**Robotic mouse for cats: product brief**

**Who and why**
- For owners of indoor cats that are alone for hours. The toy is a small wheeled mouse that runs by itself, so the cat has something to chase.
- We are a pet-products brand and have it made under contract. It retails near US$25, so factory cost must stay under US$7.
- Volume: 100,000 a year.

**What it must do**
- Dart, turn and back away on hard floors and short-pile rugs, whichever side is up, and free itself when blocked.
- Reach at least 0.8 m/s on a hard floor at the battery's nominal voltage.
- Run for 40 minutes per charge in short sessions, sleep between them, and wake when touched.
- Charge fully within 2 hours.
- Start and stop by one finger.
- Show coloured light that a cat can follow in a dim room.

**Size and mass**
- At most 110 mm long with its tail and 60 mm wide.
- Must pass under furniture with 45 mm of clearance, in any running posture.
- At most 50 g, so that it does no harm when it hits a paw or a skirting board.

**Abuse and environment**
- Nose, tail and wheels must each stay on at a 50 N pull.
- No fastener within the cat's reach.
- Hair must stay out of the drive.
- Dry indoor use; no washing.

**Interface**
- Charges at 5 V from our standard micro-USB B cable. The socket mouth is 6.9 x 1.85 mm. The largest plug body is 10.6 x 8.5 mm, with 5.4 mm of metal shell. Plugging in may push with 35 N.

**Maker**
- A toy contract manufacturer with its own toolroom, plastics moulding, printing, welding and assembly lines. Regional suppliers offer stamped, turned, headed, sintered and die-cast metal, die-cut sheet, circuit assembly, motors and cells.

# The design

**What the brief works out to**

- Drive: I plan for 0.97 m/s, reached in 0.6 s. At the 50 g limit that takes 0.05 × 1.6 = 0.08 N. A rug with an assumed rolling resistance of 0.1 adds 0.05 N. On two wheels of 18 mm radius that is 0.13 / 2 × 18 = 1.2 mN m each.
- Abuse: 50 N outward on a wheel, forward on the nose and backward on the tail, and 35 N into the socket.

**Decisions**

1. **Two wheels larger than the body.** Running either way up rules out a chassis with a fixed underside. Two 36 mm wheels with a 32 mm round body between them look the same from both sides. The tail is the third contact, 52 mm behind the axle, and raises the nose about 18°. In that posture the body clears the floor by 1.8 mm.

2. **One motor per wheel.** A single motor that steers only when it reverses would be cheaper. It cannot turn on the spot, which the toy needs to get out of a corner. Two brushed motors steer by their speed difference. For the cost aim they have no encoders, so moves are timed.

3. **Motors side by side behind the axle.** Each motor is 15 mm long, and from its front face to the hub dome takes 17.5 mm. End to end on the axle, that makes 2 × (15 + 17.5) = 65 mm, over the 60 mm limit. Instead both cross the centre plane, one above the other, 10.3 mm apart. The cell stands ahead of the axle.

4. **Three small spur stages, folded back to the axle.**
   - 9:38, 12:23 and 9:26 at module 0.3 give 23.4:1. At 12,000 rpm the wheel turns at 513 rpm, which is 0.97 m/s.
   - Two stages of 4.8 would need a 44-tooth wheel on a shaft 7.95 mm from the axle. It would reach 14.8 mm out, past the main board in front (12.1 mm) and the shell behind (12.3 mm).
   - At an assumed efficiency of 0.73, the motor's 0.13 mN m becomes 2.2 mN m at the wheel, against the 1.2 needed. The driver's 0.2 A limit gives 5.6 mN m, or 0.31 N per tyre. That exceeds the grip of a 45 g toy, so the tyres slip when the toy is blocked.
   - The right gearbox is the left one turned over. Case, cover, pinion and three gears therefore need one tool each, which serves the cost aim.

5. **The bearing inside the wheel.** A 19 mm shoulder of the body reaches into each hollow wheel. The 5.6 mm shaft runs in the gear cover from 13.8 to 17.8 mm off centre, and the tyre's middle is at 17.7 mm, so the floor load falls within the bearing. One 5.6 mm shaft right through would cut into the cell and tie two independent wheels together. On a 50 N pull the shaft's collar bears on 8.9 mm² of the cover, 5.6 MPa. A lip on the rim overlaps the shoulder by 1.2 mm with a 0.5 mm gap, against hair.

6. **Weight behind the axle, so that the tail trails.** Nose, board and cell lie ahead. The motors put 2 × 4.1 g × 4.8 mm = 39 g mm behind. A domed steel disc in the rear of the shell adds 5.9 g × 11.9 mm = 70 g mm. Zinc in the same room would give 60. The disc also stops the tail's head when the tail is pushed in.

7. **The nose is the button.** It is the easiest place to find with a finger, and needs no further opening. The neck slides in the shell's tip and the stem in a second guide. A flange bears on 11 mm² in a pull, 4.6 MPa at 50 N. It can move 0.85 mm before a wall stops it. The switch needs 0.25 mm; a 1.5 mm rubber buffer takes up the rest, and with it the scatter of the parts.

8. **The tail carries the light.** Clear TPU, 3 mm thick, is lit at its root by a small board with red, green and blue emitters. It yields when bitten. A 50 N pull stresses it to 50 / 7.1 = 7 MPa.

9. **A board that stands across the body.** A board lying flat would be bent by the plug's push. Standing, it passes the push from the socket's legs to its edge, in two forks of the back shell: 35 N on about 2 mm² is 18 MPa, which ABS bears. The switch then also lies on the nose's axis. An accelerometer wakes the toy, tells which side is up and tells a knock.

10. **Cell from the run time.** Two motors at 0.1 A for 40 minutes take 0.13 Ah, so I choose 135 mAh at 3.7 V. It stands in a pocket formed by the two gear cases, whose walls butt, so a knock on a wheel passes round it. Foam fills the 1 mm left for swelling.

**How each family is made at 100,000 a year**

- Shells, nose, rims and hub caps: moulded ABS. The seam halves every sideways bore in the shells, so they need no slides. Only the nose needs one, for its core.
- Gears: moulded, nylon against acetal at every mesh. Compound gears and output gear have a 0.4 mm well for the gate's stub.
- Gear case: moulded acetal. Boards: FR4, etched and reflowed by a supplier.
- Gear cover: moulded nylon. One core forms the shaft's bearing and the gear pin's seat, so their centre distance holds. The gear case sets the motor's.
- Tyres and tail: moulded TPU.
- Counterweight: cold-headed steel, zinc plated. Turning it would cut away much of the stock.
- Buffer and cell pad: die cut, adhesive on one face.
- Bought: motors, cell with protection circuit and thermistor, socket, switch, plugs, steel pins and screws.

**Leads**

Eleven AWG 32 leads run on four plugs: three from the cell, two to each motor and four to the light. Lugs on the gear cases hold those of motors and light. None crosses a turning joint.

**Assembly**

1. Press the pinions on the motors, the axle pins into the output gears and the gear pins into the covers.
2. Stack each gearbox in its cover, screw the case on, add the motor, and peg the two gearboxes together.
3. Put counterweight and light board on the tail's head.
4. Lay tail, drive, nose and board into the back shell.
5. Plug in motors and light, slide in the cell, and plug it in last.
6. Press and cement the belly shell on. The cement ends at the front pegs, short of the nose's guide.
7. Fit rims with their tyres, drive the wheel screws, and cement the hub caps over them.

There is no service access. The cell cannot be changed; that is the price of a body without reachable fasteners.

**Check against the brief**

- Length: met, 98 mm of 110. Width: met, 50.5 mm of 60, over the hubs' spirals.
- 45 mm clearance: met, 36 mm running and 38 mm with the nose down and the tail up.
- Mass: met, about 45 g of 50.
- Speed: met, 0.97 m/s at 3.7 V against 0.8.
- 40 minutes: to be tested. The motors alone use the whole charge at rated current; light and controller must come out of what they save on easy floors. If the average draw in play is above 135 mAh / 40 min = 0.2 A, a larger cell is needed.
- Charge within 2 hours: to be tested. 135 mAh at 0.14 A takes about 1 hour, but the taper at the end may use up most of the margin.
- Belly or back up, turning: met by layout, with 36 mm wheels round a 32 mm body and a motor for each. Standing on a hub: open. The dome's radius of 27.8 mm exceeds the 25 mm from its top to the body's middle, so the toy can stay there. A new shape of hub cap, or a move that tips the toy off, has to be worked out. Freeing itself, sleeping and waking: to be tested with the control software.
- One-finger start and stop: met with the toy held in the hand; on the floor, the stop is missed as drawn. The switch needs 2.4 N, which pushes a free 45 g toy away. The control must therefore also stop the toy when one finger holds its nose down on the floor for 3 s, which the accelerometer tells by the tilt; braking and a reverse together last at most 0.6 + 2 = 2.6 s. It must ignore the first second after the finger lifts, in which the tail drops back, and start the toy again at the next touch. This isn't in the control yet. Whether it tells a finger from reverse or a jam is to be tested, and a cat that pins the nose stops the toy too, until it next touches it. Coloured light: fitted; its brightness is to be tested.
- Rugs: to be tested. The body clears the floor by 1.8 mm with the tail down but only 0.7 mm with the nose down, so even short pile may drag in braking and reverse. If it does, the tyres must grow or the body slim down.
- 50 N pulls: to be tested. The tail's soft head is the doubtful one; should it slip through its 3.1 mm bore, it needs a harder TPU or a wider head.
- Cable: the mouth is met, 6.9 x 1.85 mm; full seating isn't shown. As drawn, the largest plug seats 0.2 mm clear of the belly, but belly and fork may each stray 0.1 mm. The sum of tolerances has to be worked out, and the socket set further out if it needs more. The 35 N push is to be tested on the soldered socket.
- No reachable fastener: met, all screws lie behind cemented shells or caps. Hair: to be tested; the lip is a gap, not a seal.
- Cost: not costed; parts, tools and assembly have to be priced against the US$7 before release. Shared gearbox tools, brushed motors and the lack of encoders serve it.

Trade-offs I accept: the nose skids on the floor in braking and reverse, and the soft tail bends by some millimetres at each start. The gears' contact ratio falls to about 1.1 with all play taken up. Pinion bores and gear-pin seats are held to +0.02 and −0.04 mm, since the 0.1 mm that a moulded size may stray would lose their 0.04 mm of grip.

design.py (build123d, millimetres) builds the pieces and their assembly, and ends with product, the parts list, where each made piece names the folder of its shop programs. Its other words: bodies: what moves as one, the first standing still; joins: how the copies of a body hold; joints: a tree, each at 0 in the pose drawn; stops: copies that meet at the end of a range; couples: gears, screws, belts and cables; followers: pushed along until they touch; rolls: how it runs on the floor; cables: drawn only; order: each copy with the way it comes from, and how far; show: about six seconds of the product at work; along: threaded on before the wire is fixed; yearly: how many are made in a year; spec: the ratings, loads, sizes and flows of such a product; drives: what moves each axis; tolerances: datums, sizes and fits that matter, by piece. Part 1 of 2:

FILE: design.py
"""Two-wheeled mouse for cats: each wheel has its own motor and three spur stages, and an accelerometer tells knocks and which side is up."""
import functools
import math

from build123d import *


# The body's frame has its origin midway between the wheels: x along the axle, y to the nose, z to the belly.
# The toy runs either way up. It stands belly up, on its tyres and the tip of its tail, so its left wheel is at +x.
DRAFT, RIB_DRAFT = 1.0, 0.5
PLAY = 0.05  # between parts that lie against each other
FIT = 0.1  # what a moulded size may stray
GRIP = 0.04  # of a pin or peg that is pressed into plastic
GRIP_BAND = [-0.04, 0.02]  # of a bore that holds by its grip alone
LEAD = 0.3  # lead-in chamfers

# Shells
WALL = 1.3
REAR_Y, FRONT_Y = -16.5, 33.5
EGG_ARCS = [(16, 90), (36, 17), (200, 5), (26, 17)]  # radius and sweep of the outline, from the tail forward
TIP_R = 1.1
SHOULDER_D, SHOULDER_X = 19, 16.1
TAIL_BOSS_Y, TAIL_BOSS_D, TAIL_BOSS_ROOT_D, TAIL_BOSS_BLEND = -17.5, 4.0, 6.6, 1.9
PORT_Y, PORT_W, PORT_L, PORT_CORNER, PORT_R = 14.3, 8.1, 3.05, 1.3, 0.6
PORT_SLOPE, FUNNEL_Z = 18, 12.1  # the funnel inside the window follows the belly
SEAM_LINE = 0.15
ROOM_REAR_Y, ROOM_FRONT_Y = -14.7, 31.3  # seats of the tail's head and the nose's flange
LIP_INSET, LIP_T, LIP_H, LIP_SPAN = 1.0, 0.95, 0.8, (14.5, 21.8)  # a step that keeps the long flanks flush at the seam
RIB, RIB_HEAD, RIB_HEAD_TAPER = 1.0, 0.7, 25  # ribs that pass a part end in a wedge
PEG_D, PEG_L, PEG_FOOT_D, PEG_BOSS_D, PEG_HOLE_L, SHELL_PEGS = 1.3, 2, 1.9, 3.3, 3.4, [(13.8, -7.2), (6.8, 24.2)]

# Main board: it stands across the body, so that the plug pushes on its edge and the switch lies on the nose's axis
# Micro-USB B receptacle: mouth 6.9 x 1.85, 3.5 deep. The largest plug (10.6 x 8.5, with 5.4 of shell) seats 0.2 clear of the belly.
USB_W, USB_T, USB_L, USB_CORNER, USB_SHEET, USB_DEPTH, USB_MOUTH_Z = 7.5, 2.45, 5.2, 1.1, 0.3, 3.5, 12.7
USB_PITCH, USB_LEG_HOLE = 0.65, 1.0
USB_LEGS = [(hand * 2.8, USB_MOUTH_Z - behind) for hand in (1, -1) for behind in (2.5, 4.6)]
BOARD_T, BOARD_D, BOARD_R, BOARD_TAB_W, BOARD_SHOULDER_Z = 1.0, 23.8, 0.5, 8.2, 7.6
BOARD_Y = PORT_Y - USB_T / 2 - BOARD_T
FORK_X, FORK_FLOOR_Z, FORK_TOP_Z = 9.2, 5.4, 2.7  # two forks in each shell hold the board
SWITCH_W, SWITCH_L, SWITCH_H, PLUNGER_D, PLUNGER_OUT = 3.5, 4.7, 1.8, 2.6, 0.7
SUR_PITCH, SUR_DEPTH, SUR_H, SUR_WIRE_H, SUR_PLUG_END = 0.8, (-1.1, 1.3), 1.75, 0.9, 2.5  # JST SUR, side entry
# Sockets, in the board's frame: x toward the right wheel, y toward the belly. All plugs go in from the belly's side.
FRONT_SOCKETS = {"left motor": (6.3, 3.3), "light": (-5.8, 3.3)}
REAR_SOCKETS = {"right motor": (-3.6, 4.2), "cell": (3.6, 4.2)}
WIRE_D, WIRE_BEND = 0.39, 1.2  # AWG 32, as the SUR plugs take

# Nose
NOSE_Y, NOSE_D, NECK_D, NECK_PLAY, MOUTH_D, MOUTH_DEPTH = 37.5, 10, 7, 0.3, 8.8, 0.8
STEM_D, GUIDE_Y, GUIDE_W, FLANGE_D, FLANGE_T, NOSE_CORE_D, NOSE_CORE_Y = 5.6, 19, 8.6, 8.6, 1, 3.8, 40
FLANGE_Y = ROOM_FRONT_Y - FIT
# A rubber buffer lies on the plunger. The stroke works the switch and squeezes the buffer by what is left, which takes up scatter either way
NOSE_TRAVEL, SWITCH_TRAVEL, SWITCH_FORCE, BUFFER_T = 0.8, 0.25, 2.4, 1.5
PLUNGER_Y = BOARD_Y + BOARD_T + SWITCH_H + PLUNGER_OUT
STEM_END_Y = PLUNGER_Y + BUFFER_T
STOP_Y = FLANGE_Y - FLANGE_T - NOSE_TRAVEL - PLAY
MOULD_LINE_H, MOULD_LINE_W = 0.05, 0.2

# Tail
TAIL_D, TAIL_BENDS, TAIL_END = 3, [(15, 10), (48, 35)], 12.3
HEAD_D, HEAD_T, TAIL_KEY_W, TAIL_KEY_H, TAIL_KEY_L, TAIL_ROOT_Y = 6.6, 2, 5, 2, 0.7, -11.3
HEAD_Y = ROOM_REAR_Y + PLAY

# Counterweight: with the motors it outweighs the long nose, so that the tail trails either way up, and it stops the tail's head.
WEIGHT_Y, WEIGHT_T, WEIGHT_LAND, WEIGHT_GAP, WEIGHT_BORE, WEIGHT_RIB_Z, WEIGHT_RIB_X = -10.4, 3.9, 0.6, 0.1, 5, 5, 7.2
WEIGHT_SEAT_D, WEIGHT_SEAT = HEAD_D + 0.3, WEIGHT_Y - (HEAD_Y + HEAD_T + PLAY)
LIGHT_W, LIGHT_L, LIGHT_T, LIGHT_PAD_Z, LIGHT_PAD_PITCH = 8, 19.6, 0.8, 8.5, 1.3
LIGHT_Y = WEIGHT_Y + PLAY

# Drive. Both sides are the same gearbox, the right one turned over about y.
# Its pieces are built about z, with z = 0 in the body's centre plane and x toward the nose.
MODULE, PRESSURE_ANGLE, SHIFT, BACKLASH = 0.3, 20, 0.4, 0.05
PINION_TOOTH, WHEEL_TOOTH = (1, 1.4), (1.2, 1.25)  # addendum and dedendum in modules: long, for a contact ratio of 1.55, and of 1.1 with all play in the bores taken up
STAGES = [(9, 38), (12, 23), (9, 26)]  # the first and the last wheel are on the axle's line
RATIO = math.prod(wheel / pinion for pinion, wheel in STAGES)  # 23.4
MOTOR_Z, MOTOR_D, MOTOR_FLATS, MOTOR_L, MOTOR_SHAFT_D, MOTOR_SHAFT_L = 5.15, 10, 8, 15, 1, 2.6
MOTOR_BOSS_D, MOTOR_END_BOSS_D, MOTOR_END_BOSS_H, MOTOR_TAG, MOTOR_TAG_L = 4, 3, 0.4, (-3, 1.6), 1.3
MOTOR_RPM, MOTOR_RATED, MOTOR_LIMIT, EFFICIENCY = 12000, 0.13e-3, 0.33e-3, 0.73  # N m at 0.1 A, and at the driver's limit of 0.2 A
CASE_X, PLATE_T, CASE_WALL, TIP_ROOM, CASE_EDGE = MOTOR_L / 2 + PLAY, 1, 0.9, 0.2, 0.5
SPLIT_X = CASE_X + PLATE_T
FACE_W, OUTPUT_W = 1.2, 1.45
# A gate's stub lies in a well in each gear wheel's inner face; the pinion has no room for one, and stands as far off its motor
GATE_WELL_D, GATE_WELL_H, GATE_RADII = 1.3, 0.4, (2.4, 2, 2.2)
FIRST_X, SECOND_X, OUTPUT_X, PINION_X = 8.75, 10.45, 12.05, SPLIT_X + GATE_WELL_H
ROOF_X = (10.4, 11.95, 13.8)  # inside the cover, over each stage
FIRST_FLOAT, SECOND_FLOAT = 0.2, 0.15
SHAFT_D, SHAFT_PLAY, SHAFT_FLATS, SHAFT_END_X, BEARING_BOSS_D, BEARING_END_X = 5.6, 0.2, 4.4, 20.7, 8, 17.8
AXLE_PIN_D, AXLE_PIN_L, AXLE_PIN_X = 1.5, 6.8, 7.65
PIN_D, PIN_L, PIN_PLAY, PIN_BOSS_D, PIN_BOSS_END_X, REST_D = 1, 6, 0.1, 2.8, 17.3, 1.8
EARS, COVER_PEG, CASE_PEG = [(10.4, 0), (-8.65, 0)], (5, 6), (-1.15, 10.4)
EAR_D, EAR_H, COVER_PEG_BOSS_D, CASE_PEG_D, CASE_PEG_BOSS_D = 3.15, 2.8, 2.8, 1, 2.75
CLIP_Z, CLIP_L, CLIP_H = 8, 2.6, 1.9  # lugs that hold the leads against the cover
SCREW_D, SCREW_L, SCREW_PILOT, SCREW_CLEAR = 1.4, 4, 1.1, 1.5
WHEEL_SCREW_D, WHEEL_SCREW_L, WHEEL_SCREW_PILOT, WHEEL_SCREW_CLEAR = 2, 6, 1.6, 2.2

# Cell: it stands in a smooth pocket that the two gear cases form. Their walls butt, so a knock on a wheel passes round it
CELL_W, CELL_L, CELL_T, CELL_R, GUARD_BOARD = 14, 20, 6.5, 1.5, (12, 4, 2)  # the pouch, and the taped protection circuit on its end
CELL_H = CELL_L + GUARD_BOARD[2]
PAD_W, PAD_L, PAD_T, PAD_R, CELL_SWELL = 10, 16, 1.5, 1, 1  # the foam is squeezed to the room that is left for swelling
POCKET_Y, POCKET_WALL, POCKET_Z = 0.2, 0.95, 9.3
CELL_Y = POCKET_Y + CELL_SWELL
POCKET_FRONT_Y = CELL_Y + CELL_T + PLAY
CELL_RIB_PITCH, CELL_END_PLAY = 4, 0.6

# Wheels, built like the drive
TYRE_D, TYRE_W, TYRE_X = 36, 7.6, 17.7
RIM_D, RIM_W, CAP_D, DOME_X, DOME_RISE = 30, 7.4, 27, 25, 3.5
SPIRAL_START, SPIRAL_PITCH, SPIRAL_TURNS, BEAD_R, BEAD_H = 1.3, 3.15, 3.25, 0.75, 0.3
CAP_WALL, CAP_POCKET_D, CAP_POCKET_X, WEB_X, WEB_T = 2, 4.6, 23.6, BEARING_END_X + FIT, 2.2  # the pocket clears the screw's head
CAP_GATE_FLAT, CAP_GATE_X = 0.4, 21  # a flat on the skirt, under the dome's edge, keeps the trimmed gate off the rim
TYRE_RIB_W, TYRE_RIB_H, TYRE_GRIP = 1.4, 0.6, 0.32
GUARD_D, GUARD_X = SHOULDER_D + 1, 14.9  # lip round the shoulder that keeps hair out
BUMPER_D, BUMPER_X = SHOULDER_D - 1, SHOULDER_X + 0.35  # ring that lands on the shoulder and spares the shaft when a wheel is knocked or prised
HUB_D, HUB_END_X = 9, 21.7


def polar(r, degrees):
    return r * math.cos(math.radians(degrees)), r * math.sin(math.radians(degrees))


def heading(a, b):
    return math.degrees(math.atan2(b[1] - a[1], b[0] - a[0]))


def pair(place):
    """A place and its mirror image in the x axis."""
    return [place, (place[0], -place[1])]


def tip_radius(count, shift):
    return MODULE * (count / 2 + shift + (PINION_TOOTH if shift > 0 else WHEEL_TOOTH)[0])


CENTRES = [MODULE * (pinion + wheel) / 2 for pinion, wheel in STAGES]
MOTOR_AT, AXLE_AT, SECOND_AT = (-math.sqrt(CENTRES[0] ** 2 - MOTOR_Z ** 2), MOTOR_Z), (0, 0), (CENTRES[1], 0)
SHAFTS = [MOTOR_AT, AXLE_AT, SECOND_AT, AXLE_AT]
PHASES = [0]  # each gear turned so that a gap faces its pinion's tooth
for (pinion, wheel), a, b in zip(STAGES, SHAFTS, SHAFTS[1:]):
    PHASES.append(heading(b, a) + 180 / wheel - (PHASES[-1] - heading(a, b)) * pinion / wheel)
# The room round each pinion and each wheel: place, radius and roof
ROOMS = [(place, tip_radius(count, shift) + TIP_ROOM, roof) for stage, a, b, roof in zip(STAGES, SHAFTS, SHAFTS[1:], ROOF_X)
         for place, count, shift in zip((a, b), stage, (SHIFT, -SHIFT))]

ON_BASE = (Align.CENTER, Align.CENTER, Align.MIN)
BELLY, BACK = 1, -1


# ---------------------------------------------------------------- sketches and forms that pieces share

def profile(points, plane=Plane.XZ):
    """A closed outline through (radius, height) points, to be revolved."""
    with BuildSketch(plane) as sketch:
        with BuildLine():
            Polyline(*points, close=True)
        make_face()
    return sketch.sketch


def patch(x, y, z=0):
    """A level rectangle between two x and two y."""
    with BuildSketch(Plane.XY.offset(z)) as sketch:
        with Locations((sum(x) / 2, sum(y) / 2)):
            Rectangle(abs(x[1] - x[0]), abs(y[1] - y[0]))
    return sketch.sketch


def discs(places, diameter, z):
    with BuildSketch(Plane.XY.offset(z)) as sketch:
        with Locations(*places):
            Circle(diameter / 2)
    return sketch.sketch


def egg_outline(inset):
    """Half of the body's outline, or of one that lies inset within it."""
    arcs = [(radius - inset, sweep) for radius, sweep in EGG_ARCS]
    if not inset:
        arcs.append((TIP_R, 180 - sum(sweep for _, sweep in EGG_ARCS)))
    with BuildSketch() as sketch:
        with BuildLine():
            point, way = (0, REAR_Y + inset), (1, 0)
            for radius, sweep in arcs:
                arc = JernArc(point, way, radius, sweep)
                point, way = arc @ 1, arc % 1
            Polyline(point, (0, point.Y), (0, REAR_Y + inset))
        make_face()
    return sketch.sketch


def tail_boss_outline():
    """The boss round the tail, which blends into the egg."""
    end, root = (TAIL_BOSS_D / 2, TAIL_BOSS_Y), (TAIL_BOSS_ROOT_D / 2, REAR_Y + 0.45)
    with BuildSketch() as sketch:
        with BuildLine():
            Polyline(root, (0, root[1]), (0, TAIL_BOSS_Y), end)
            RadiusArc(end, root, TAIL_BOSS_BLEND)
        make_face()
    return sketch.sketch


@functools.cache
def half_body(side, inset=0):
    """The egg and its shoulders on one side of the seam; inset by the wall, the room inside."""
    ends = (ROOM_REAR_Y, ROOM_FRONT_Y) if inset >= WALL else (TAIL_BOSS_Y - 1, FRONT_Y + 1)
    with BuildPart() as body:
        revolve(egg_outline(inset), Axis.Y)
        Cylinder(SHOULDER_D / 2 - inset, TYRE_D, rotation=(0, 90, 0))
        if not inset:
            revolve(tail_boss_outline(), Axis.Y)
        bounds = patch((inset - SHOULDER_X, SHOULDER_X - inset), ends)
        extrude(bounds if side == BELLY else -bounds.face(), TYRE_D / 2, taper=DRAFT, mode=Mode.INTERSECT)
    return body.part


def seam_band(outer, inner, span):
    """A strip along each side of the seam, between two insets and over this stretch of y."""
    with BuildSketch() as sketch:
        for inset, mode in ((outer, Mode.ADD), (inner, Mode.SUBTRACT)):
            add(egg_outline(inset), mode=mode)
            add(patch((0, SHOULDER_X - inset), (inset - SHOULDER_D / 2, SHOULDER_D / 2 - inset)), mode=mode)
        add(patch((0, TYRE_D), span), mode=Mode.INTERSECT)
        mirror(about=Plane.YZ)
    return sketch.sketch


def standing(side, tops, wedged=()):
    """Ribs and bosses that grow from their top faces, with draft, until they meet the shell; wedged ones have a lead-in on top."""
    with BuildPart() as ribs:
        for top in (*tops, *wedged):
            for face in top.faces():
                face = face if face.normal_at().Z * side > 0 else -face
                extrude(face, TYRE_D / 2, taper=-RIB_DRAFT)
                if any(top is other for other in wedged):
                    extrude(-face, RIB_HEAD, taper=RIB_HEAD_TAPER)
        add(half_body(side, WALL / 2), mode=Mode.INTERSECT)
    return ribs.part


def bearing_outline(grow, z):
    """A gear cover's two bosses, for the wheel's shaft and the second gear's pin; in the shoulder they take the motor's reaction."""
    with BuildSketch(Plane.XY.offset(z)) as sketch:
        Circle(BEARING_BOSS_D / 2 + grow)
        SlotCenterPoint((SECOND_AT[0] / 2, 0), SECOND_AT, PIN_BOSS_D + 2 * grow)
    return sketch.sketch


def seam_bores():
    """The bores that the seam halves: for the nose's neck and stem, the tail and its key, and the gear covers' bosses."""
    neck, stem, mouth = (NECK_D + NECK_PLAY) / 2, (STEM_D + NECK_PLAY) / 2, FRONT_Y - MOUTH_DEPTH
    with BuildPart() as bores:
        revolve(profile([(0, GUIDE_Y - 0.5), (stem, GUIDE_Y - 0.5), (stem, GUIDE_Y + RIB + 0.5), (0, GUIDE_Y + RIB + 0.5)], Plane.XY), Axis.Y)
        revolve(profile([(0, STOP_Y - WALL - 0.5), (stem + FIT, STOP_Y - WALL - 0.5), (stem + FIT, STOP_Y + 0.5), (neck, STOP_Y + 0.5), (neck, mouth),
                         (MOUTH_D / 2, FRONT_Y), (MOUTH_D / 2, FRONT_Y + 0.5), (0, FRONT_Y + 0.5)], Plane.XY), Axis.Y)
        with Locations(Plane.XZ.offset(-ROOM_REAR_Y - 0.5)):
            Cylinder(TAIL_D / 2 + PLAY, ROOM_REAR_Y - TAIL_BOSS_Y + 1.5, align=ON_BASE)
        key = patch((-TAIL_KEY_W / 2 - PLAY, TAIL_KEY_W / 2 + PLAY), (ROOM_REAR_Y - TAIL_KEY_L, ROOM_REAR_Y + 0.5))
        extrude(key, TAIL_KEY_H / 2 + PLAY, both=True)
        for middle in (SHOULDER_X, -SHOULDER_X):
            extrude(Plane.YZ * bearing_outline(PLAY, middle), WALL + 0.3, both=True)
    return bores.part


def shell_pegs():
    return [(hand * x, y) for x, y in SHELL_PEGS for hand in (1, -1)]


def shell_ribs(side):
    """What both shells have inside"""
    # The wall that stops the nose in a crash, its stem's rear guide, and the pegs' bosses
    tops = [patch((-NOSE_D, NOSE_D), (STOP_Y - WALL, STOP_Y)), patch((-GUIDE_W / 2, GUIDE_W / 2), (GUIDE_Y, GUIDE_Y + RIB)), discs(shell_pegs(), PEG_BOSS_D if side == BELLY else PEG_FOOT_D, 0)]
    # The cell stands on three ribs of the back shell, and the belly's three lie clear above it
    cell_end = side * CELL_H / 2 + (CELL_END_PLAY if side == BELLY else 0)
    tops += [patch((k * CELL_RIB_PITCH - RIB / 2, k * CELL_RIB_PITCH + RIB / 2), (CELL_Y, CELL_Y + CELL_T), cell_end) for k in (-1, 0, 1)]
    wedged, slot = [], (BOARD_Y - FIT, BOARD_Y + BOARD_T + FIT)
    edge, rear, face = LIGHT_W / 2 + 2 * FIT, WEIGHT_Y + FIT, LIGHT_Y + LIGHT_T + FIT
    for hand in (1, -1):
        # The rear peg's boss fills the shoulder's corner
        tops.append(patch((hand * SHELL_PEGS[0][0], hand * SHOULDER_X), (-SHOULDER_D / 2, SHELL_PEGS[0][1])))
        # A fork for the main board
        fork = (hand * FORK_X, hand * (FORK_X + RIB))
        tops.append(patch(fork, (slot[0] - RIB / 2, slot[1] + RIB / 2), side * (FORK_FLOOR_Z + PLAY)))
        wedged += [patch(fork, (slot[0] - RIB, slot[0]), side * FORK_TOP_Z), patch(fork, (slot[1], slot[1] + RIB), side * FORK_TOP_Z)]
        # A rib that stops the counterweight and flanks the light board, with a floor and a finger for the board's end
        tops.append(patch((hand * (edge - RIB), hand * (edge + RIB / 2)), (rear + FIT, face + RIB / 2), side * (LIGHT_L / 2 + PLAY)))
        wedged += [patch((hand * edge, hand * WEIGHT_RIB_X), (rear, face + FIT), side * WEIGHT_RIB_Z),
                   patch((hand * (edge - RIB - FIT), hand * (edge + RIB)), (face, face + RIB), side * (LIGHT_L / 2 - 0.6))]
    return standing(side, tops, wedged)


def usb_outline(width, length, corner, radius, z):
    """Micro-USB B: a rectangle whose two corners toward the nose are cut."""
    w, l = width / 2, length / 2
    with BuildSketch(Plane.XY.offset(z)) as sketch:
        Polygon((-w, -l), (w, -l), (w, l - corner), (w - corner, l), (corner - w, l), (-w, l - corner), align=None)
        fillet(sketch.vertices(), radius)
    return sketch.sketch


def teeth(count, shift, z=0):
    """Involute spur teeth, the first one on the x axis; the backlash comes off the wheels."""
    alpha = math.radians(PRESSURE_ANGLE)
    pitch_r = MODULE * count / 2
    dedendum, thinner = (PINION_TOOTH[1], 0) if shift > 0 else (WHEEL_TOOTH[1], BACKLASH / 2 / pitch_r)
    base_r, root_r, tip_r = pitch_r * math.cos(alpha), pitch_r + MODULE * (shift - dedendum), tip_radius(count, shift)

    def half_angle(r):
        a = math.acos(base_r / max(r, base_r))
        return math.degrees((math.pi / 2 + 2 * shift * math.tan(alpha)) / count - thinner + math.tan(alpha) - alpha - math.tan(a) + a)

    radii = [root_r + (tip_r - root_r) * k / 4 for k in range(5)]
    with BuildSketch(Plane.XY.offset(z)) as sketch:
        with BuildLine():
            for k in range(count):
                mid, step = 360 * k / count, 360 / count
                rising, falling = ([polar(r, mid + hand * half_angle(r)) for r in radii] for hand in (-1, 1))
                Spline(*rising)
                Line(rising[-1], falling[-1])
                Spline(*falling[::-1])
                Line(falling[0], polar(root_r, mid + step - half_angle(root_r)))
        make_face()
    return sketch.sketch


def turned(place, points):
    """A solid of revolution about an axis along z, through (radius, height) points."""
    with BuildPart() as solid:
        revolve(Pos(*place) * profile(points), Axis((*place, 0), (0, 0, 1)))
    return solid.part


def bore(diameter, mouth, end, lead=LEAD, place=(0, 0)):
    """A hole along z, chamfered at its mouth."""
    r, way = diameter / 2, math.copysign(1, end - mouth)
    return turned(place, [(0, mouth), (r + lead, mouth), (r, mouth + way * lead), (r, end), (0, end)])


def post(diameter, foot, top, lead=LEAD, place=(0, 0)):
    """A peg or boss along z, chamfered at its top."""
    r, way = diameter / 2, math.copysign(1, top - foot)
    return turned(place, [(0, foot), (r, foot), (r, top - way * lead), (r - lead, top), (0, top)])


def cover_outline(z):
    """The gear cover's rim: the wall round the gears, two screw ears and two peg bosses."""
    with BuildSketch(Plane.XY.offset(z)) as sketch:
        for place, r, _ in ROOMS:
            add(discs([place], 2 * (r + CASE_WALL), 0))
        add(discs(pair(COVER_PEG), COVER_PEG_BOSS_D, 0))
        with Locations(((EARS[0][0] + EARS[1][0]) / 2, 0)):
            SlotCenterToCenter(EARS[0][0] - EARS[1][0], EAR_D)
    return sketch.sketch


def pocket_walls(z):
    """Half of the cell's pocket: a rear wall that ends in two peg bosses and keeps the motors from turning, and a front wall with lead-ins."""
    front, inner = POCKET_FRONT_Y + POCKET_WALL, POCKET_FRONT_Y + 2 * LEAD - FIT
    with BuildSketch(Plane.XY.offset(z)) as sketch:
        add(patch((POCKET_Y - POCKET_WALL, POCKET_Y), (-CASE_PEG[1], CASE_PEG[1])))
        add(discs(pair(CASE_PEG), CASE_PEG_BOSS_D, 0))
        half = [(front, POCKET_Z), (inner, POCKET_Z), (POCKET_FRONT_Y, POCKET_Z - 1)]
        Polygon(*half, *[(x, -y) for x, y in half[::-1]], align=None)
    return sketch.sketch


def shaft_end_outline(grow, z):
    """The two flats by which a shaft drives its rim."""
    with BuildSketch(Plane.XY.offset(z)) as sketch:
        Circle(SHAFT_D / 2 + grow)
        Rectangle(SHAFT_FLATS + 2 * grow, 2 * SHAFT_D, mode=Mode.INTERSECT)
    return sketch.sketch


def dome_radius():
    return ((CAP_D / 2) ** 2 + DOME_RISE ** 2) / (2 * DOME_RISE)


def dome_edge(inset=0):
    """Radius and height at which the crown meets the skirt, which leaves a gap for cement."""
    radius = (CAP_D - PLAY) / 2 - inset
    return radius, DOME_X - dome_radius() + math.sqrt((dome_radius() - inset) ** 2 - radius ** 2)


def dome_section(inset):
    """The hub cap's outside, or its hollow: a spherical crown on a skirt that stands on the rim's web."""
    sphere, foot = dome_radius() - inset, WEB_X + WEB_T
    radius, edge = dome_edge(inset)
    lead = 0 if inset else LEAD
    skirt = [(radius - lead, foot), (radius, foot + lead)] if lead else [(radius + 0.02, foot)]
    with BuildSketch(Plane.XZ) as sketch:
        with BuildLine():
            Polyline((0, DOME_X - inset), (0, foot), *skirt, (radius, edge))
            RadiusArc((0, DOME_X - inset), (radius, edge), sphere)
        make_face()
    return sketch.sketch


def tyre_seat(grip):
    """Radius and height along the rim's outside: drafted from its middle, where the rib runs round."""
    r, half, rib = RIM_D / 2 + grip, RIM_W / 2, TYRE_RIB_W / 2
    side = [(r - half * math.tan(math.radians(DRAFT)), half), (r, rib + 0.2), (r + TYRE_RIB_H, rib - 0.2)]
    return [(a, TYRE_X - b) for a, b in side] + [(a, TYRE_X + b) for a, b in side[::-1]]


def tail_path():
    with BuildLine() as path:
        run = Line((0, TAIL_ROOT_Y), (0, TAIL_BOSS_Y))
        for radius, sweep in TAIL_BENDS:
            run = JernArc(run @ 1, run % 1, radius, -sweep)
        Line(run @ 1, run @ 1 + (run % 1) * TAIL_END)
    return path.wire()


def board_outline():
    """A disc with a step for each fork, and a way for the leads on both sides of the socket."""
    with BuildSketch() as sketch:
        Circle(BOARD_D / 2)
        for hand in (1, -1):
            add(patch((hand * BOARD_TAB_W / 2, hand * BOARD_D), (BOARD_SHOULDER_Z, BOARD_D)), mode=Mode.SUBTRACT)
            for side in (BELLY, BACK):
                add(patch((hand * (FORK_X - 3 * FIT), hand * BOARD_D), (side * FORK_FLOOR_Z, side * BOARD_D)), mode=Mode.SUBTRACT)
        fillet(sketch.vertices().filter_by(lambda corner: abs(corner.Y) > 1), BOARD_R)
    return sketch.sketch


def light_outline():
    with BuildSketch() as sketch:
        RectangleRounded(LIGHT_W, LIGHT_L, BOARD_R)
    return sketch.sketch


# ---------------------------------------------------------------- body

def make_back_shell():
    lip = seam_band(LIP_INSET, LIP_INSET + LIP_T, LIP_SPAN)
    with BuildPart() as shell:
        add(half_body(BACK))
        add(half_body(BACK, WALL), mode=Mode.SUBTRACT)
        add(shell_ribs(BACK))
        add(standing(BACK, [lip]))
        extrude(lip, LIP_H, dir=(0, 0, 1))
        # The pegs enter first, bring the belly into line, and hold it while the cement sets
        for place in shell_pegs():
            add(post(PEG_D, 0, PEG_L, place=place))
        add(seam_bores(), mode=Mode.SUBTRACT)
    return shell.part


def port_window():
    """The socket's window, with a funnel inside."""
    outline = usb_outline(PORT_W, PORT_L, PORT_CORNER, PORT_R, 0)
    throat = Pos(0, PORT_Y, FUNNEL_Z + 0.3) * Rot(-PORT_SLOPE, 0, 0) * usb_outline(PORT_W - 1.2, PORT_L - 0.6, PORT_CORNER - 0.3, PORT_R, 0)
    with BuildPart() as window:
        extrude(Pos(0, PORT_Y, FUNNEL_Z - 2) * outline, 4)
        extrude(-throat.face(), 2.2, taper=-40)
    return window.part


def make_belly_shell():
    groove = (LIP_SPAN[0] - 2 * FIT, LIP_SPAN[1] + 2 * FIT)
    with BuildPart() as shell:
        add(half_body(BELLY))
        add(half_body(BELLY, WALL), mode=Mode.SUBTRACT)
        add(shell_ribs(BELLY))
        extrude(seam_band(LIP_INSET - FIT, LIP_INSET + LIP_T, groove), LIP_H + 2 * FIT, dir=(0, 0, 1), mode=Mode.SUBTRACT)
        extrude(seam_band(-1, SEAM_LINE, (REAR_Y + 0.7, FRONT_Y - 1.5)), SEAM_LINE, dir=(0, 0, 1), mode=Mode.SUBTRACT)
        for place in shell_pegs():
            add(bore(PEG_D - GRIP, 0, PEG_HOLE_L, 0.2, place), mode=Mode.SUBTRACT)
        add(port_window(), mode=Mode.SUBTRACT)
        add(seam_bores(), mode=Mode.SUBTRACT)
    return shell.part


def make_nose():
    """About the ball's centre. Its hollow stem runs back through a second guide to the switch."""
    end, flange, r = STEM_END_Y - NOSE_Y, FLANGE_Y - NOSE_Y, FLANGE_D / 2
    with BuildPart() as nose:
        Sphere(NOSE_D / 2, rotation=(90, 0, 0))
        Cylinder(NOSE_D / 2 + MOULD_LINE_H, MOULD_LINE_W)
        revolve(profile([(0, 0), (NECK_D / 2, 0), (NECK_D / 2, flange), (r - 0.2, flange - 0.02), (r, flange - 0.2), (r, flange - FLANGE_T + 0.03),
                         (STEM_D / 2, flange - FLANGE_T), (STEM_D / 2, end), (0, end)], Plane.XY), Axis.Y)
        with BuildSketch():  # cored against sink
            Polygon((0, end), (NOSE_CORE_D / 2, end), (NOSE_CORE_D / 2 - 0.22, NOSE_CORE_Y - NOSE_Y), (0, NOSE_CORE_Y - NOSE_Y), align=None)
            fillet(vertices().group_by(Axis.Y)[-1].sort_by(Axis.X)[-1], 1.5)
        revolve(axis=Axis.Y, mode=Mode.SUBTRACT)
    return nose.part


def make_nose_buffer():
    with BuildPart() as buffer:
        Cylinder(STEM_D / 2, BUFFER_T, align=ON_BASE)
    return buffer.part


def make_tail():
    """A soft, clear light guide. Its head lies behind the shells' rear wall, and a key in that wall sets the plane of its curve."""
    with BuildPart() as tail:
        with BuildSketch(Plane.XZ.offset(-TAIL_ROOT_Y)):
            Circle(TAIL_D / 2)
        sweep(path=tail_path())
        r = HEAD_D / 2
        revolve(profile([(0, HEAD_Y), (r - LEAD, HEAD_Y), (r, HEAD_Y + LEAD), (r, HEAD_Y + HEAD_T - LEAD), (r - LEAD, HEAD_Y + HEAD_T), (0, HEAD_Y + HEAD_T)], Plane.XY), Axis.Y)
        with BuildSketch(Plane.XZ.offset(-HEAD_Y)):
            RectangleRounded(TAIL_KEY_W, TAIL_KEY_H, LEAD)
        extrude(amount=TAIL_KEY_L)
    return tail.part


def weight_section():
    """Radius and height round the counterweight's outside, whose flank follows the shell."""
    sphere, centre = EGG_ARCS[0][0] - WALL - WEIGHT_GAP, REAR_Y + EGG_ARCS[0][0]
    heights = (WEIGHT_LAND, WEIGHT_T / 2, WEIGHT_T)
    flank = [(math.sqrt(sphere ** 2 - (WEIGHT_Y - h - centre) ** 2), h) for h in heights]
    return [(flank[0][0] - LEAD, 0), (flank[0][0], LEAD), *flank]


def make_counterweight():
    face, edge, *flank = weight_section()
    with BuildPart() as weight:
        with BuildSketch(Plane.XZ):
            with BuildLine():
                Polyline(flank[-1], (0, WEIGHT_T), (0, 0), face, edge, flank[0])
                ThreePointArc(*flank)
            make_face()
        revolve(axis=Axis.Z)
        with Locations((0, 0, WEIGHT_T)):
            CounterBoreHole(WEIGHT_BORE / 2, WEIGHT_SEAT_D / 2, WEIGHT_T - WEIGHT_SEAT)
    return weight.part


def make_cell_pad():
    with BuildPart() as pad:
        with BuildSketch():
            RectangleRounded(PAD_W, PAD_L, PAD_R)
        extrude(amount=PAD_T)
    return pad.part


def make_main_board():
    with BuildPart() as board:
        extrude(board_outline(), BOARD_T)
        extrude(discs(USB_LEGS, USB_LEG_HOLE, 0), BOARD_T, mode=Mode.SUBTRACT)
    return board.part


def make_light_board():
    with BuildPart() as board:
        extrude(light_outline(), LIGHT_T)
    return board.part


# ---------------------------------------------------------------- drive

def make_gear_case():
    """The gearbox's inner plate. On its back it has half of the cell's pocket, and a seat for the other motor's end."""
    own, other = pair(MOTOR_AT)
    upper, lower = pair(CASE_PEG)
    with BuildPart() as case:
        with BuildSketch(Plane.XY.offset(CASE_X)):
            add(cover_outline(0))
            add(patch((CASE_PEG[0], POCKET_FRONT_Y + POCKET_WALL), (-POCKET_Z, POCKET_Z)))
            add(patch((CASE_PEG[0] - CASE_PEG_BOSS_D / 2, POCKET_Y), (-CASE_PEG[1], CASE_PEG[1])))
            add(discs([upper, lower], CASE_PEG_BOSS_D, 0))
            add(discs([own], MOTOR_BOSS_D + 2.4, 0))
            add(discs([other], MOTOR_END_BOSS_D + 1.7, 0))
        extrude(amount=PLATE_T)
        for wall in pocket_walls(CASE_X).faces():
            extrude(-wall, CASE_X, taper=RIB_DRAFT)
        # A peg and a hole join it to its twin
        add(post(CASE_PEG_D, 0, -PEG_L, 0.2, upper))
        add(bore(CASE_PEG_D - GRIP, 0, PEG_L + 0.4, 0.1, lower), mode=Mode.SUBTRACT)
        add(bore(MOTOR_BOSS_D - GRIP, CASE_X, SPLIT_X, 0.2, own), mode=Mode.SUBTRACT)
        add(bore(MOTOR_END_BOSS_D + FIT, CASE_X, SPLIT_X, 0.2, other), mode=Mode.SUBTRACT)
        # The axle pin's blind bearing, with a thrust face for the first gear, and a rest for the second gear
        add(post(AXLE_PIN_D + 1.3, CASE_X, CASE_X - 0.7))
        extrude(discs([AXLE_AT], AXLE_PIN_D + 2, SPLIT_X), FIRST_X - PLAY - SPLIT_X)
        add(bore(AXLE_PIN_D + PIN_PLAY, FIRST_X - PLAY, AXLE_PIN_X - 0.2, 0.15), mode=Mode.SUBTRACT)
        add(post(REST_D, SPLIT_X, SECOND_X - PLAY, 0.2, (ROOMS[1][1] + REST_D / 2, 0)))
        for x, y in pair(COVER_PEG):
            add(post(PEG_D, SPLIT_X, SPLIT_X + PEG_L, place=(x, y)))
            extrude(patch((x - CLIP_L / 2, x + CLIP_L / 2), (math.copysign(CLIP_Z, y), math.copysign(CLIP_Z + CASE_WALL, y)), SPLIT_X), CLIP_H, taper=DRAFT)
        extrude(discs(EARS, SCREW_CLEAR, CASE_X), PLATE_T, mode=Mode.SUBTRACT)
    return case.part


def shaft_bore():
    with BuildPart() as hole:
        extrude(discs([AXLE_AT], SHAFT_D + SHAFT_PLAY, ROOF_X[2]), BEARING_END_X - ROOF_X[2])
    return hole.part


def make_gear_cover():
    """A stepped cup over the three stages, with the wheel's bearing and the seat of the second gear's pin."""
    top = ROOF_X[2] + CASE_WALL
    with BuildPart() as cover:
        extrude(cover_outline(SPLIT_X), CASE_WALL)
        for place, r, roof in ROOMS:
            outside, high = r + CASE_WALL, roof + CASE_WALL
            narrower = outside - (high - SPLIT_X) * math.tan(math.radians(DRAFT))
            add(turned(place, [(0, SPLIT_X), (outside - 0.01, SPLIT_X), (narrower, high - CASE_EDGE), (narrower - CASE_EDGE, high), (0, high)]))
        for places, diameter in ((EARS, EAR_D), (pair(COVER_PEG), COVER_PEG_BOSS_D)):
            for place in places:
                add(post(diameter - 0.02, SPLIT_X, SPLIT_X + EAR_H, CASE_EDGE, place))
        extrude(bearing_outline(0, top), PIN_BOSS_END_X - top, taper=RIB_DRAFT)
        add(post(BEARING_BOSS_D - FIT, PIN_BOSS_END_X, BEARING_END_X))
        for place, r, roof in ROOMS:
            extrude(-discs([place], 2 * r, roof).face(), roof - SPLIT_X, taper=-RIB_DRAFT, mode=Mode.SUBTRACT)
        add(shaft_bore(), mode=Mode.SUBTRACT)
        add(bore(PIN_D - GRIP, ROOF_X[2], SECOND_X + PIN_L, 0.15, SECOND_AT), mode=Mode.SUBTRACT)
        for places, diameter in ((EARS, SCREW_PILOT), (pair(COVER_PEG), PEG_D - GRIP)):
            for place in places:
                add(bore(diameter, SPLIT_X, SPLIT_X + EAR_H, 0.15, place), mode=Mode.SUBTRACT)
    return cover.part


def make_pinion():
    length = CASE_X + MOTOR_SHAFT_L - PINION_X
    with BuildPart() as gear:
        extrude(teeth(STAGES[0][0], SHIFT), length)
        add(bore(MOTOR_SHAFT_D - GRIP, 0, length, 0.1), mode=Mode.SUBTRACT)
    return gear.part


def gate_well(stage):
    return post(GATE_WELL_D, 0, GATE_WELL_H, 0.1, (GATE_RADII[stage], 0))


def compound_gear(stage, length, pin):
    """The wheel of one stage, with the pinion of the next on it."""
    with BuildPart() as gear:
        extrude(teeth(STAGES[stage][1], -SHIFT), FACE_W)
        extrude(teeth(STAGES[stage + 1][0], SHIFT, FACE_W), length - FACE_W)
        add(bore(pin + PIN_PLAY, 0, length, 0.2), mode=Mode.SUBTRACT)
        add(gate_well(stage), mode=Mode.SUBTRACT)
    return gear.part


def make_first_gear():
    return compound_gear(0, OUTPUT_X - FIRST_FLOAT - FIRST_X, AXLE_PIN_D)


def make_second_gear():
    return compound_gear(1, ROOF_X[2] - SECOND_FLOAT - SECOND_X, PIN_D)


def make_output_gear():
    """The last wheel and the shaft in one: a thrust collar, a journal, and two flats and a screw hole for the rim. The axle pin bottoms in its other end."""
    collar, journal_end, end = ROOF_X[2] - FIT - OUTPUT_X, WEB_X - OUTPUT_X, SHAFT_END_X - OUTPUT_X
    with BuildPart() as gear:
        extrude(teeth(STAGES[2][1], -SHIFT), OUTPUT_W)
        extrude(discs([AXLE_AT], MODULE * (STAGES[2][1] - 2 * SHIFT - 2 * WHEEL_TOOTH[1]) - FIT, OUTPUT_W), collar - OUTPUT_W)
        add(post(SHAFT_D, collar, end))
        for hand in (1, -1):
            extrude(patch((hand * SHAFT_FLATS / 2, hand * SHAFT_D), (-SHAFT_D, SHAFT_D), journal_end - FIT), end, mode=Mode.SUBTRACT)
        add(bore(AXLE_PIN_D - GRIP, 0, AXLE_PIN_X + AXLE_PIN_L - OUTPUT_X, 0.15), mode=Mode.SUBTRACT)
        add(bore(WHEEL_SCREW_PILOT, end, HUB_END_X - WHEEL_SCREW_L - 0.55 - OUTPUT_X), mode=Mode.SUBTRACT)
        add(gate_well(2), mode=Mode.SUBTRACT)
    return gear.part


# ---------------------------------------------------------------- wheels

def make_tyre():
    crown = TYRE_D / 2 - MOULD_LINE_H - TYRE_W / 2
    seat = tyre_seat(-TYRE_GRIP)
    with BuildPart() as tyre:
        with BuildSketch(Plane.XZ):
            with Locations((crown, TYRE_X)):
                Circle(TYRE_W / 2)
                Rectangle(TYRE_W + 2 * MOULD_LINE_H, MOULD_LINE_W)
            Polygon((0, 0), (seat[0][0], 0), *seat, (seat[-1][0], DOME_X), (0, DOME_X), align=None, mode=Mode.SUBTRACT)
        revolve(axis=Axis.Z)
    return tyre.part


def make_rim():
    """One moulding for both sides. Its hub goes over the shaft's flats, and a screw draws its floor onto the shaft's end."""
    inner, outer, web_top = TYRE_X - RIM_W / 2, TYRE_X + RIM_W / 2, WEB_X + WEB_T
    r, guard, hub = CAP_D / 2, GUARD_D / 2, HUB_D / 2
    bumper = [(BUMPER_D / 2 - RIB - 0.03, WEB_X), (BUMPER_D / 2 - RIB, BUMPER_X), (BUMPER_D / 2, BUMPER_X), (BUMPER_D / 2 + 0.03, WEB_X)]
    with BuildPart() as rim:
        revolve(profile([*tyre_seat(0), (r + 0.2, outer), (r, outer - 0.2), (r, web_top), (hub, web_top), (hub - 0.04, HUB_END_X - LEAD), (hub - LEAD, HUB_END_X),
                         (0, HUB_END_X), (0, WEB_X), *bumper,
                         (guard, WEB_X), (guard + 0.04, GUARD_X), (guard + RIB, GUARD_X), (guard + RIB + 0.04, WEB_X),
                         (r + 0.1, WEB_X), (r + 0.2, inner)]), Axis.Z)
        extrude(shaft_end_outline(PLAY / 2, WEB_X), SHAFT_END_X - WEB_X, mode=Mode.SUBTRACT)
        extrude(shaft_end_outline(LEAD, WEB_X), LEAD, taper=45, mode=Mode.SUBTRACT)
        extrude(discs([AXLE_AT], WHEEL_SCREW_CLEAR, SHAFT_END_X), HUB_END_X - SHAFT_END_X, mode=Mode.SUBTRACT)
    return rim.part


def spiral_path():
    """The centre line of the bead: it winds outward clockwise, and dives under the dome at both ends."""
    count, points = round(SPIRAL_TURNS * 24), []
    for k in range(count + 1):
        turns = SPIRAL_TURNS * k / count
        r = SPIRAL_START + SPIRAL_PITCH * turns
        sphere = dome_radius() + BEAD_H - BEAD_R - (BEAD_H + 0.1) * {0: 1, 1: 0.4, 2: 0.1, count - 1: 0.1, count: 1}.get(k, 0)
        points.append((*polar(r, 90 - 360 * turns), DOME_X - dome_radius() + math.sqrt(sphere ** 2 - r ** 2)))
    return Edge.make_spline([Vector(p) for p in points])


def make_hub_cap():
    path = spiral_path()
    with BuildPart() as cap:
        revolve(dome_section(0), Axis.Z)
        with BuildSketch(Plane(path @ 0, z_dir=path % 0)):
            Circle(BEAD_R)
        sweep(path=path)
        revolve(dome_section(CAP_WALL), Axis.Z, mode=Mode.SUBTRACT)
        add(post(CAP_POCKET_D, HUB_END_X, CAP_POCKET_X), mode=Mode.SUBTRACT)
        extrude(patch((dome_edge()[0] - CAP_GATE_FLAT, CAP_D), (-CAP_D, CAP_D), CAP_GATE_X), WEB_X - CAP_GATE_X, mode=Mode.SUBTRACT)
    return cap.part


# ---------------------------------------------------------------- bought parts

def make_motor():
    """The can; its front face is at z = 0."""
    with BuildPart() as motor:
        with BuildSketch():
            Circle(MOTOR_D / 2)
            Rectangle(MOTOR_FLATS, 2 * MOTOR_D, mode=Mode.INTERSECT)
        extrude(amount=-MOTOR_L)
        chamfer(motor.faces().sort_by(Axis.Z)[-1].edges(), LEAD)
        extrude(discs([(0, 0)], MOTOR_BOSS_D, 0), 1)
        extrude(discs([(0, 0)], MOTOR_END_BOSS_D, -MOTOR_L), -MOTOR_END_BOSS_H)
        for x, y in pair(MOTOR_TAG):
            extrude(patch((x - 0.15, x + 0.15), (y - 0.5, y + 0.5), -MOTOR_L), -MOTOR_TAG_L)
        extrude(discs([(0, 0)], MOTOR_SHAFT_D + 0.04, 1), -MOTOR_L, mode=Mode.SUBTRACT)
    return motor.part


def make_motor_shaft():
    with BuildPart() as shaft:
        extrude(discs([(0, 0)], MOTOR_SHAFT_D, MOTOR_SHAFT_L), 1.1 - MOTOR_L - MOTOR_SHAFT_L)
    return shaft.part


def plain_pin(diameter, length):
    with BuildPart() as pin:
        Cylinder(diameter / 2, length, align=ON_BASE)
        chamfer(pin.edges().filter_by(GeomType.CIRCLE), diameter / 10)
    return pin.part


def make_gear_pin():
    return plain_pin(PIN_D, PIN_L)


def make_axle_pin():
    return plain_pin(AXLE_PIN_D, AXLE_PIN_L)


def tapping_screw(d, length):
    """Pan head with a cross recess."""
    head, high = 0.95 * d, 0.83 * d
    with BuildPart() as screw:
        revolve(profile([(0, -length), (0.1 * d, -length), (d / 2, 0.8 * d - length), (d / 2, 0), (head, 0), (head, 0.48 * d), (0.66 * d, high), (0, high)]), Axis.Z)
        with BuildSketch(Plane.XY.offset(high)):
            Rectangle(1.1 * d, d / 4)
            Rectangle(d / 4, 1.1 * d)
        extrude(amount=-high / 2, mode=Mode.SUBTRACT)
    return screw.part


def make_screw():
    return tapping_screw(SCREW_D, SCREW_L)


def make_wheel_screw():
    return tapping_screw(WHEEL_SCREW_D, WHEEL_SCREW_L)


def make_cell():
    """The pouch stands on z = 0."""
    with BuildPart() as cell:
        Box(CELL_W, CELL_T, CELL_L, align=ON_BASE)
        fillet(cell.edges().filter_by(Axis.Z), CELL_R)
        with Locations((0, 0, CELL_L)):
            Box(*GUARD_BOARD, align=ON_BASE)
    return cell.part


def make_usb_socket():
    """In the board's frame. It lies on its wide side, where its five-contact tongue is, and four legs go through the board."""
    mouth = Plane(origin=(0, USB_MOUTH_Z, USB_T / 2), x_dir=(-1, 0, 0), z_dir=(0, 1, 0))
    with BuildPart() as socket:
        extrude(mouth * usb_outline(USB_W, USB_T, USB_CORNER, 0.45, 0), -USB_L)
        extrude(mouth * usb_outline(USB_W - 2 * USB_SHEET, USB_T - 2 * USB_SHEET, USB_CORNER - 0.2, 0.2, 0), -USB_DEPTH, mode=Mode.SUBTRACT)
        extrude(mouth * patch((-2.5, 2.5), (-0.65, -0.05), -USB_DEPTH), USB_DEPTH - 0.7)
        with BuildSketch(mouth.offset(-0.7)):
            with Locations((0, -0.1)), GridLocations(USB_PITCH, 0, 5, 1):
                Rectangle(0.3, 0.3)
        extrude(amount=-2, mode=Mode.SUBTRACT)
        with BuildSketch():
            with Locations(*USB_LEGS):
                Rectangle(USB_SHEET, USB_LEG_HOLE - 0.2)
        extrude(amount=-BOARD_T - 0.2)
    return socket.part


def make_switch():
    with BuildPart() as switch:
        Box(SWITCH_W, SWITCH_L, SWITCH_H, align=ON_BASE)
        with Locations((0, 0, SWITCH_H)):
            Hole(PLUNGER_D / 2 + 0.03, PLUNGER_OUT + SWITCH_TRAVEL + PLAY)
    return switch.part


def make_switch_plunger():
    return post(PLUNGER_D, SWITCH_H - PLUNGER_OUT, SWITCH_H + PLUNGER_OUT, 0.2)


def plug(ways, grip=GRIP):
    """JST SUR plug, keyed by a rib; its wires leave toward +y."""
    w, span = (ways - 1) * SUR_PITCH / 2 + 0.7 + grip / 2, (SUR_DEPTH[0] + 0.6, SUR_PLUG_END)
    with BuildPart() as housing:
        extrude(patch((-w, w), span, SUR_WIRE_H), 0.5, both=True)
        extrude(patch((-w, 0.6 - w), span, SUR_WIRE_H), -0.7)
    return housing.part


def socket_for(ways):
    w = (ways - 1) * SUR_PITCH / 2 + 1.5
    with BuildPart() as socket:
        extrude(patch((-w, w), SUR_DEPTH), SUR_H)
        add(plug(ways, 0), mode=Mode.SUBTRACT)
    return socket.part


def make_motor_socket():
    return socket_for(2)


def make_motor_plug():
    return plug(2)


def make_cell_socket():
    return socket_for(3)


def make_cell_plug():
    return plug(3)


def make_light_socket():
    return socket_for(4)


def make_light_plug():
    return plug(4)


# ---------------------------------------------------------------- pose

def resting_pitch():
    """How far the nose is raised when the tip of the tail lies on the floor."""
    path = tail_path()
    behind, across = -(path @ 1).Y, abs((path % 1).X)
    pitch = 0
    for _ in range(8):
        pitch = math.asin((TYRE_D / 2 - TAIL_D / 2 * math.hypot(math.cos(pitch), across * math.sin(pitch))) / behind)
    return math.degrees(pitch)


PITCH = resting_pitch()
BODY = Pos(0, 0, TYRE_D / 2) * Rot(PITCH, 0, 0)
LEFT = BODY * Plane.YZ.location
RIGHT = BODY * Plane(origin=(0, 0, 0), x_dir=(0, 1, 0), z_dir=(-1, 0, 0)).location
SIDES = (LEFT, RIGHT)
BOARD = BODY * Plane(origin=(0, BOARD_Y, 0), x_dir=(-1, 0, 0), z_dir=(0, 1, 0)).location
BOARD_FACE = BOARD * Pos(0, 0, BOARD_T)
SOCKETS = {name: BOARD_FACE * Pos(*place) for name, place in FRONT_SOCKETS.items()} | {name: BOARD * Pos(*place) * Rot(0, 180, 0) for name, place in REAR_SOCKETS.items()}


def at(x, y, z):
    """A point of the body's frame, in the product's."""
    return [round(v, 4) for v in (BODY * Pos(x, y, z)).position]


def way(x, y, z):
    return [round(v, 6) for v in (Rot(PITCH, 0, 0) * Pos(Vector(x, y, z).normalized())).position]


def on_shafts(k, x, piece):
    """The left and the right copy of a piece on shaft k."""
    return [side * Pos(*SHAFTS[k], x) * Rot(0, 0, PHASES[k]) * piece for side in SIDES]

if __name__ == "__main__":
    case, cover, tyre, rim, cap = make_gear_case(), make_gear_cover(), make_tyre(), make_rim(), make_hub_cap()
    screw, wheel_screw, motor, motor_socket, motor_plug = make_screw(), make_wheel_screw(), make_motor(), make_motor_socket(), make_motor_plug()
    assembly = Compound(children=[
        BODY * make_back_shell(),  # Back shell-1
        BODY * make_belly_shell(),  # Belly shell-1
        BODY * Pos(0, NOSE_Y, 0) * make_nose(),  # Nose-1
        BODY * Pos(0, STEM_END_Y, 0) * Rot(90, 0, 0) * make_nose_buffer(),  # Nose buffer-1
        BODY * make_tail(),  # Tail-1
        BODY * Pos(0, WEIGHT_Y, 0) * Rot(90, 0, 0) * make_counterweight(),  # Counterweight-1
        BODY * Pos(0, LIGHT_Y + LIGHT_T, 0) * Rot(90, 0, 0) * make_light_board(),  # Light board-1
        BODY * Pos(0, CELL_Y, -GUARD_BOARD[2] / 2) * Rot(90, 0, 0) * make_cell_pad(),  # Cell pad-1
        BODY * Pos(0, CELL_Y + CELL_T / 2, -CELL_H / 2) * make_cell(),  # Cell-1
        BOARD * make_main_board(),  # Main board-1
        BOARD_FACE * make_usb_socket(),  # USB socket-1
        BOARD_FACE * make_switch(),  # Switch-1
        BOARD_FACE * make_switch_plunger(),  # Switch plunger-1
        SOCKETS["cell"] * make_cell_socket(),  # Cell socket-1
        SOCKETS["cell"] * make_cell_plug(),  # Cell plug-1
        SOCKETS["light"] * make_light_socket(),  # Light socket-1
        SOCKETS["light"] * make_light_plug(),  # Light plug-1
        *[SOCKETS[name] * motor_socket for name in ("left motor", "right motor")],  # Motor socket
        *[SOCKETS[name] * motor_plug for name in ("left motor", "right motor")],  # Motor plug
        *[side * case for side in SIDES],  # Gear case
        *[side * cover for side in SIDES],  # Gear cover
        *on_shafts(0, CASE_X, motor),  # Motor
        *on_shafts(0, CASE_X, make_motor_shaft()),  # Motor shaft
        *on_shafts(0, PINION_X, make_pinion()),  # Pinion
        *on_shafts(1, FIRST_X, make_first_gear()),  # First gear
        *on_shafts(2, SECOND_X, make_second_gear()),  # Second gear
        *on_shafts(2, SECOND_X, make_gear_pin()),  # Gear pin
        *on_shafts(3, OUTPUT_X, make_output_gear()),  # Output gear
        *on_shafts(3, AXLE_PIN_X, make_axle_pin()),  # Axle pin
        *[side * Pos(*ear, CASE_X) * Rot(180, 0, 0) * screw for side in SIDES for ear in EARS],  # Screw
        *on_shafts(3, 0, rim),  # Rim
        *on_shafts(3, HUB_END_X, wheel_screw),  # Wheel screw
        *[side * tyre for side in SIDES],  # Tyre
        *[side * cap for side in SIDES],  # Hub cap
    ])


# ---------------------------------------------------------------- product

WHITE, BLUE = "#f3f3f1 plastic", "#33618c plastic"
MOTOR = "brushed DC motor M20, 10 x 8 x 15, 3.7 V, 0.1 A at 12000 rpm, 0.33 A stalled, knurled shaft"
SWITCH = "top-push tact switch EVQP2, 4.7 x 3.5 x 2.5, 2.4 N, 0.25 mm, returned by its own dome spring"
AXIS, UP, AHEAD = way(1, 0, 0), way(0, 0, 1), way(0, 1, 0)
RIGHTWARD, BEHIND = way(-1, 0, 0), way(0, -1, 0)
CAT_PULL, PLUG_PUSH = 50, 35  # N, on nose, tail or wheel, and the most that a micro-USB plug takes
WHEEL_SPEED = round(MOTOR_RPM / RATIO * 6)  # degrees a second: 0.97 m/s
HANDS = [("left", 1, 1), ("right", 2, -1)]  # name, number of its copies, sign of x
DUCT_X, DUCT_Z, DUCT_PITCH = SPLIT_X + 0.3, CLIP_Z - 0.3, 0.43  # the leads' way under the gear cases' lugs
OVER_BOARD_Z = BOARD_SHOULDER_Z + 0.6


def wire(finish, *corners):
    """A lead from corner to corner of the body's frame, bent round each."""
    corners = [Vector(corner) for corner in corners]
    runs = [(b - a).normalized() for a, b in zip(corners, corners[1:])]
    points = [(corners[0], runs[0])]
    for corner, before, after in zip(corners[1:], runs, runs[1:]):
        reach = WIRE_BEND * math.tan(math.radians(before.get_angle(after)) / 2)
        points += [(corner - before * reach, before), (corner + after * reach, after)]
    points.append((corners[-1], runs[-1]))
    return {"d": WIRE_D, "finish": finish, "through": [["body", at(*place), way(*run)] for place, run in points]}


def plug_way(socket, across):
    """Where a lead enters a plug, so many pitches from its middle."""
    x, y, z = (BODY.inverse() * SOCKETS[socket] * Pos(0, SUR_PLUG_END, SUR_WIRE_H)).position
    return x + across * SUR_PITCH, y, z


def cell_lead(k, finish):
    """From the protection circuit over the pocket's front wall, and down into the plug."""
    x, y, z = plug_way("cell", k - 1)
    start, top = CELL_Y + (CELL_T + GUARD_BOARD[1]) / 2, CELL_H / 2 - 0.8
    return wire(finish, (x + 3, start, top), (x + 3, start + 0.9, top), (x, y - 2, top), (x, y, top), (x, y, z))


def motor_lead(hand, k, finish):
    """From a tag round the other side's gear cover and under its lug; the left one goes on over the board, the right one up behind it."""
    x, tag_y, tag_z = DUCT_X + k * DUCT_PITCH, MOTOR_AT[0] + MOTOR_TAG[0], MOTOR_Z + MOTOR_TAG[1] * (1 - 2 * k)
    start = [(CASE_X + MOTOR_TAG_L - 0.2 + k * 0.2, tag_y + 0.15, tag_z), *[(x, tag_y + 2.3, MOTOR_Z + 1)] * k, (x, MOTOR_AT[0] + 1.5 * k, DUCT_Z)]
    start = [(-hand * a, b, hand * c) for a, b, c in start]
    turn_y = POCKET_FRONT_Y + POCKET_WALL + 0.8
    if hand > 0:
        end = plug_way("left motor", 0.5 - k)
        return wire(finish, *start, (-x, turn_y - 0.4 + 0.2 * k, DUCT_Z), (end[0], BOARD_Y - 0.6 + 0.2 * k, OVER_BOARD_Z), (*end[:2], OVER_BOARD_Z), end)
    end = plug_way("right motor", k - 0.5)
    climb = (end[0] - 2.1, turn_y + k * DUCT_PITCH / 2)
    return wire(finish, *start, (x, turn_y + k * DUCT_PITCH, -DUCT_Z), (*climb, -DUCT_Z + k * DUCT_PITCH), (*climb, end[2] + 1.6), (*end[:2], end[2] + 1.6), end)


def light_lead(k, finish):
    """From a pad over the left motor, under its case's lug, and over the main board into the plug."""
    pad, face, x = (k - 1.5) * LIGHT_PAD_PITCH, LIGHT_Y + LIGHT_T + WIRE_D / 2, DUCT_X + k * DUCT_PITCH
    over, end = MOTOR_Z + MOTOR_D / 2 + 0.4, plug_way("light", k - 1.5)
    return wire(finish, (pad, face, LIGHT_PAD_Z), (pad, face, over), (pad, face + 3.5 - 0.35 * k, over), (CASE_X + 0.3 + 0.1 * k, MOTOR_AT[0] - 0.45 * k, over),
                (x, -3 - 0.2 * k, over - 1.7), (x, 0, DUCT_Z), (x, POCKET_FRONT_Y + POCKET_WALL + 0.4 + 0.2 * k, DUCT_Z),
                (end[0], BOARD_Y - 1.2 + 0.25 * k, OVER_BOARD_Z), (*end[:2], OVER_BOARD_Z), end)


def made(folder, material, finish):
    return {"folder": folder, "material": material, "finish": finish}


def bought(name, material, finish, grams):
    return {"bought": name, "material": material, "finish": finish, "grams": grams}


def put(copies, direction=None, travel=30):
    return {"put": copies, "from": direction, "travel": travel} if direction else {"put": copies}


def gearbox_steps(hand, k, sign):
    """One gearbox is stacked up in its cover, from the inboard side."""
    inboard, outboard = way(-sign, 0, 0), way(sign, 0, 0)
    return [{"group": f"{hand} motor", "steps": [put([f"Motor-{k}", f"Motor shaft-{k}"]), put([f"Pinion-{k}"], outboard, 5)]},
            {"group": f"{hand} shaft", "steps": [put([f"Output gear-{k}"]), put([f"Axle pin-{k}"], inboard, 5)]},
            {"group": f"{hand} gearbox", "steps": [
                put([f"Gear cover-{k}"]), put([f"Gear pin-{k}"], inboard, 10), put([f"@{hand} shaft"], inboard, 15), put([f"Second gear-{k}"], inboard, 10),
                put([f"First gear-{k}"], inboard, 10), put([f"Gear case-{k}"], inboard, 10), put([f"Screw-{2 * k - 1}", f"Screw-{2 * k}"], inboard, 15), put([f"@{hand} motor"], inboard, 15)]},
            {"group": f"{hand} wheel", "steps": [put([f"Rim-{k}"]), put([f"Tyre-{k}"], outboard, 10)]}]


product = {
    "name": "Two-wheeled robotic mouse, a toy for cats",
    "yearly": 100000,
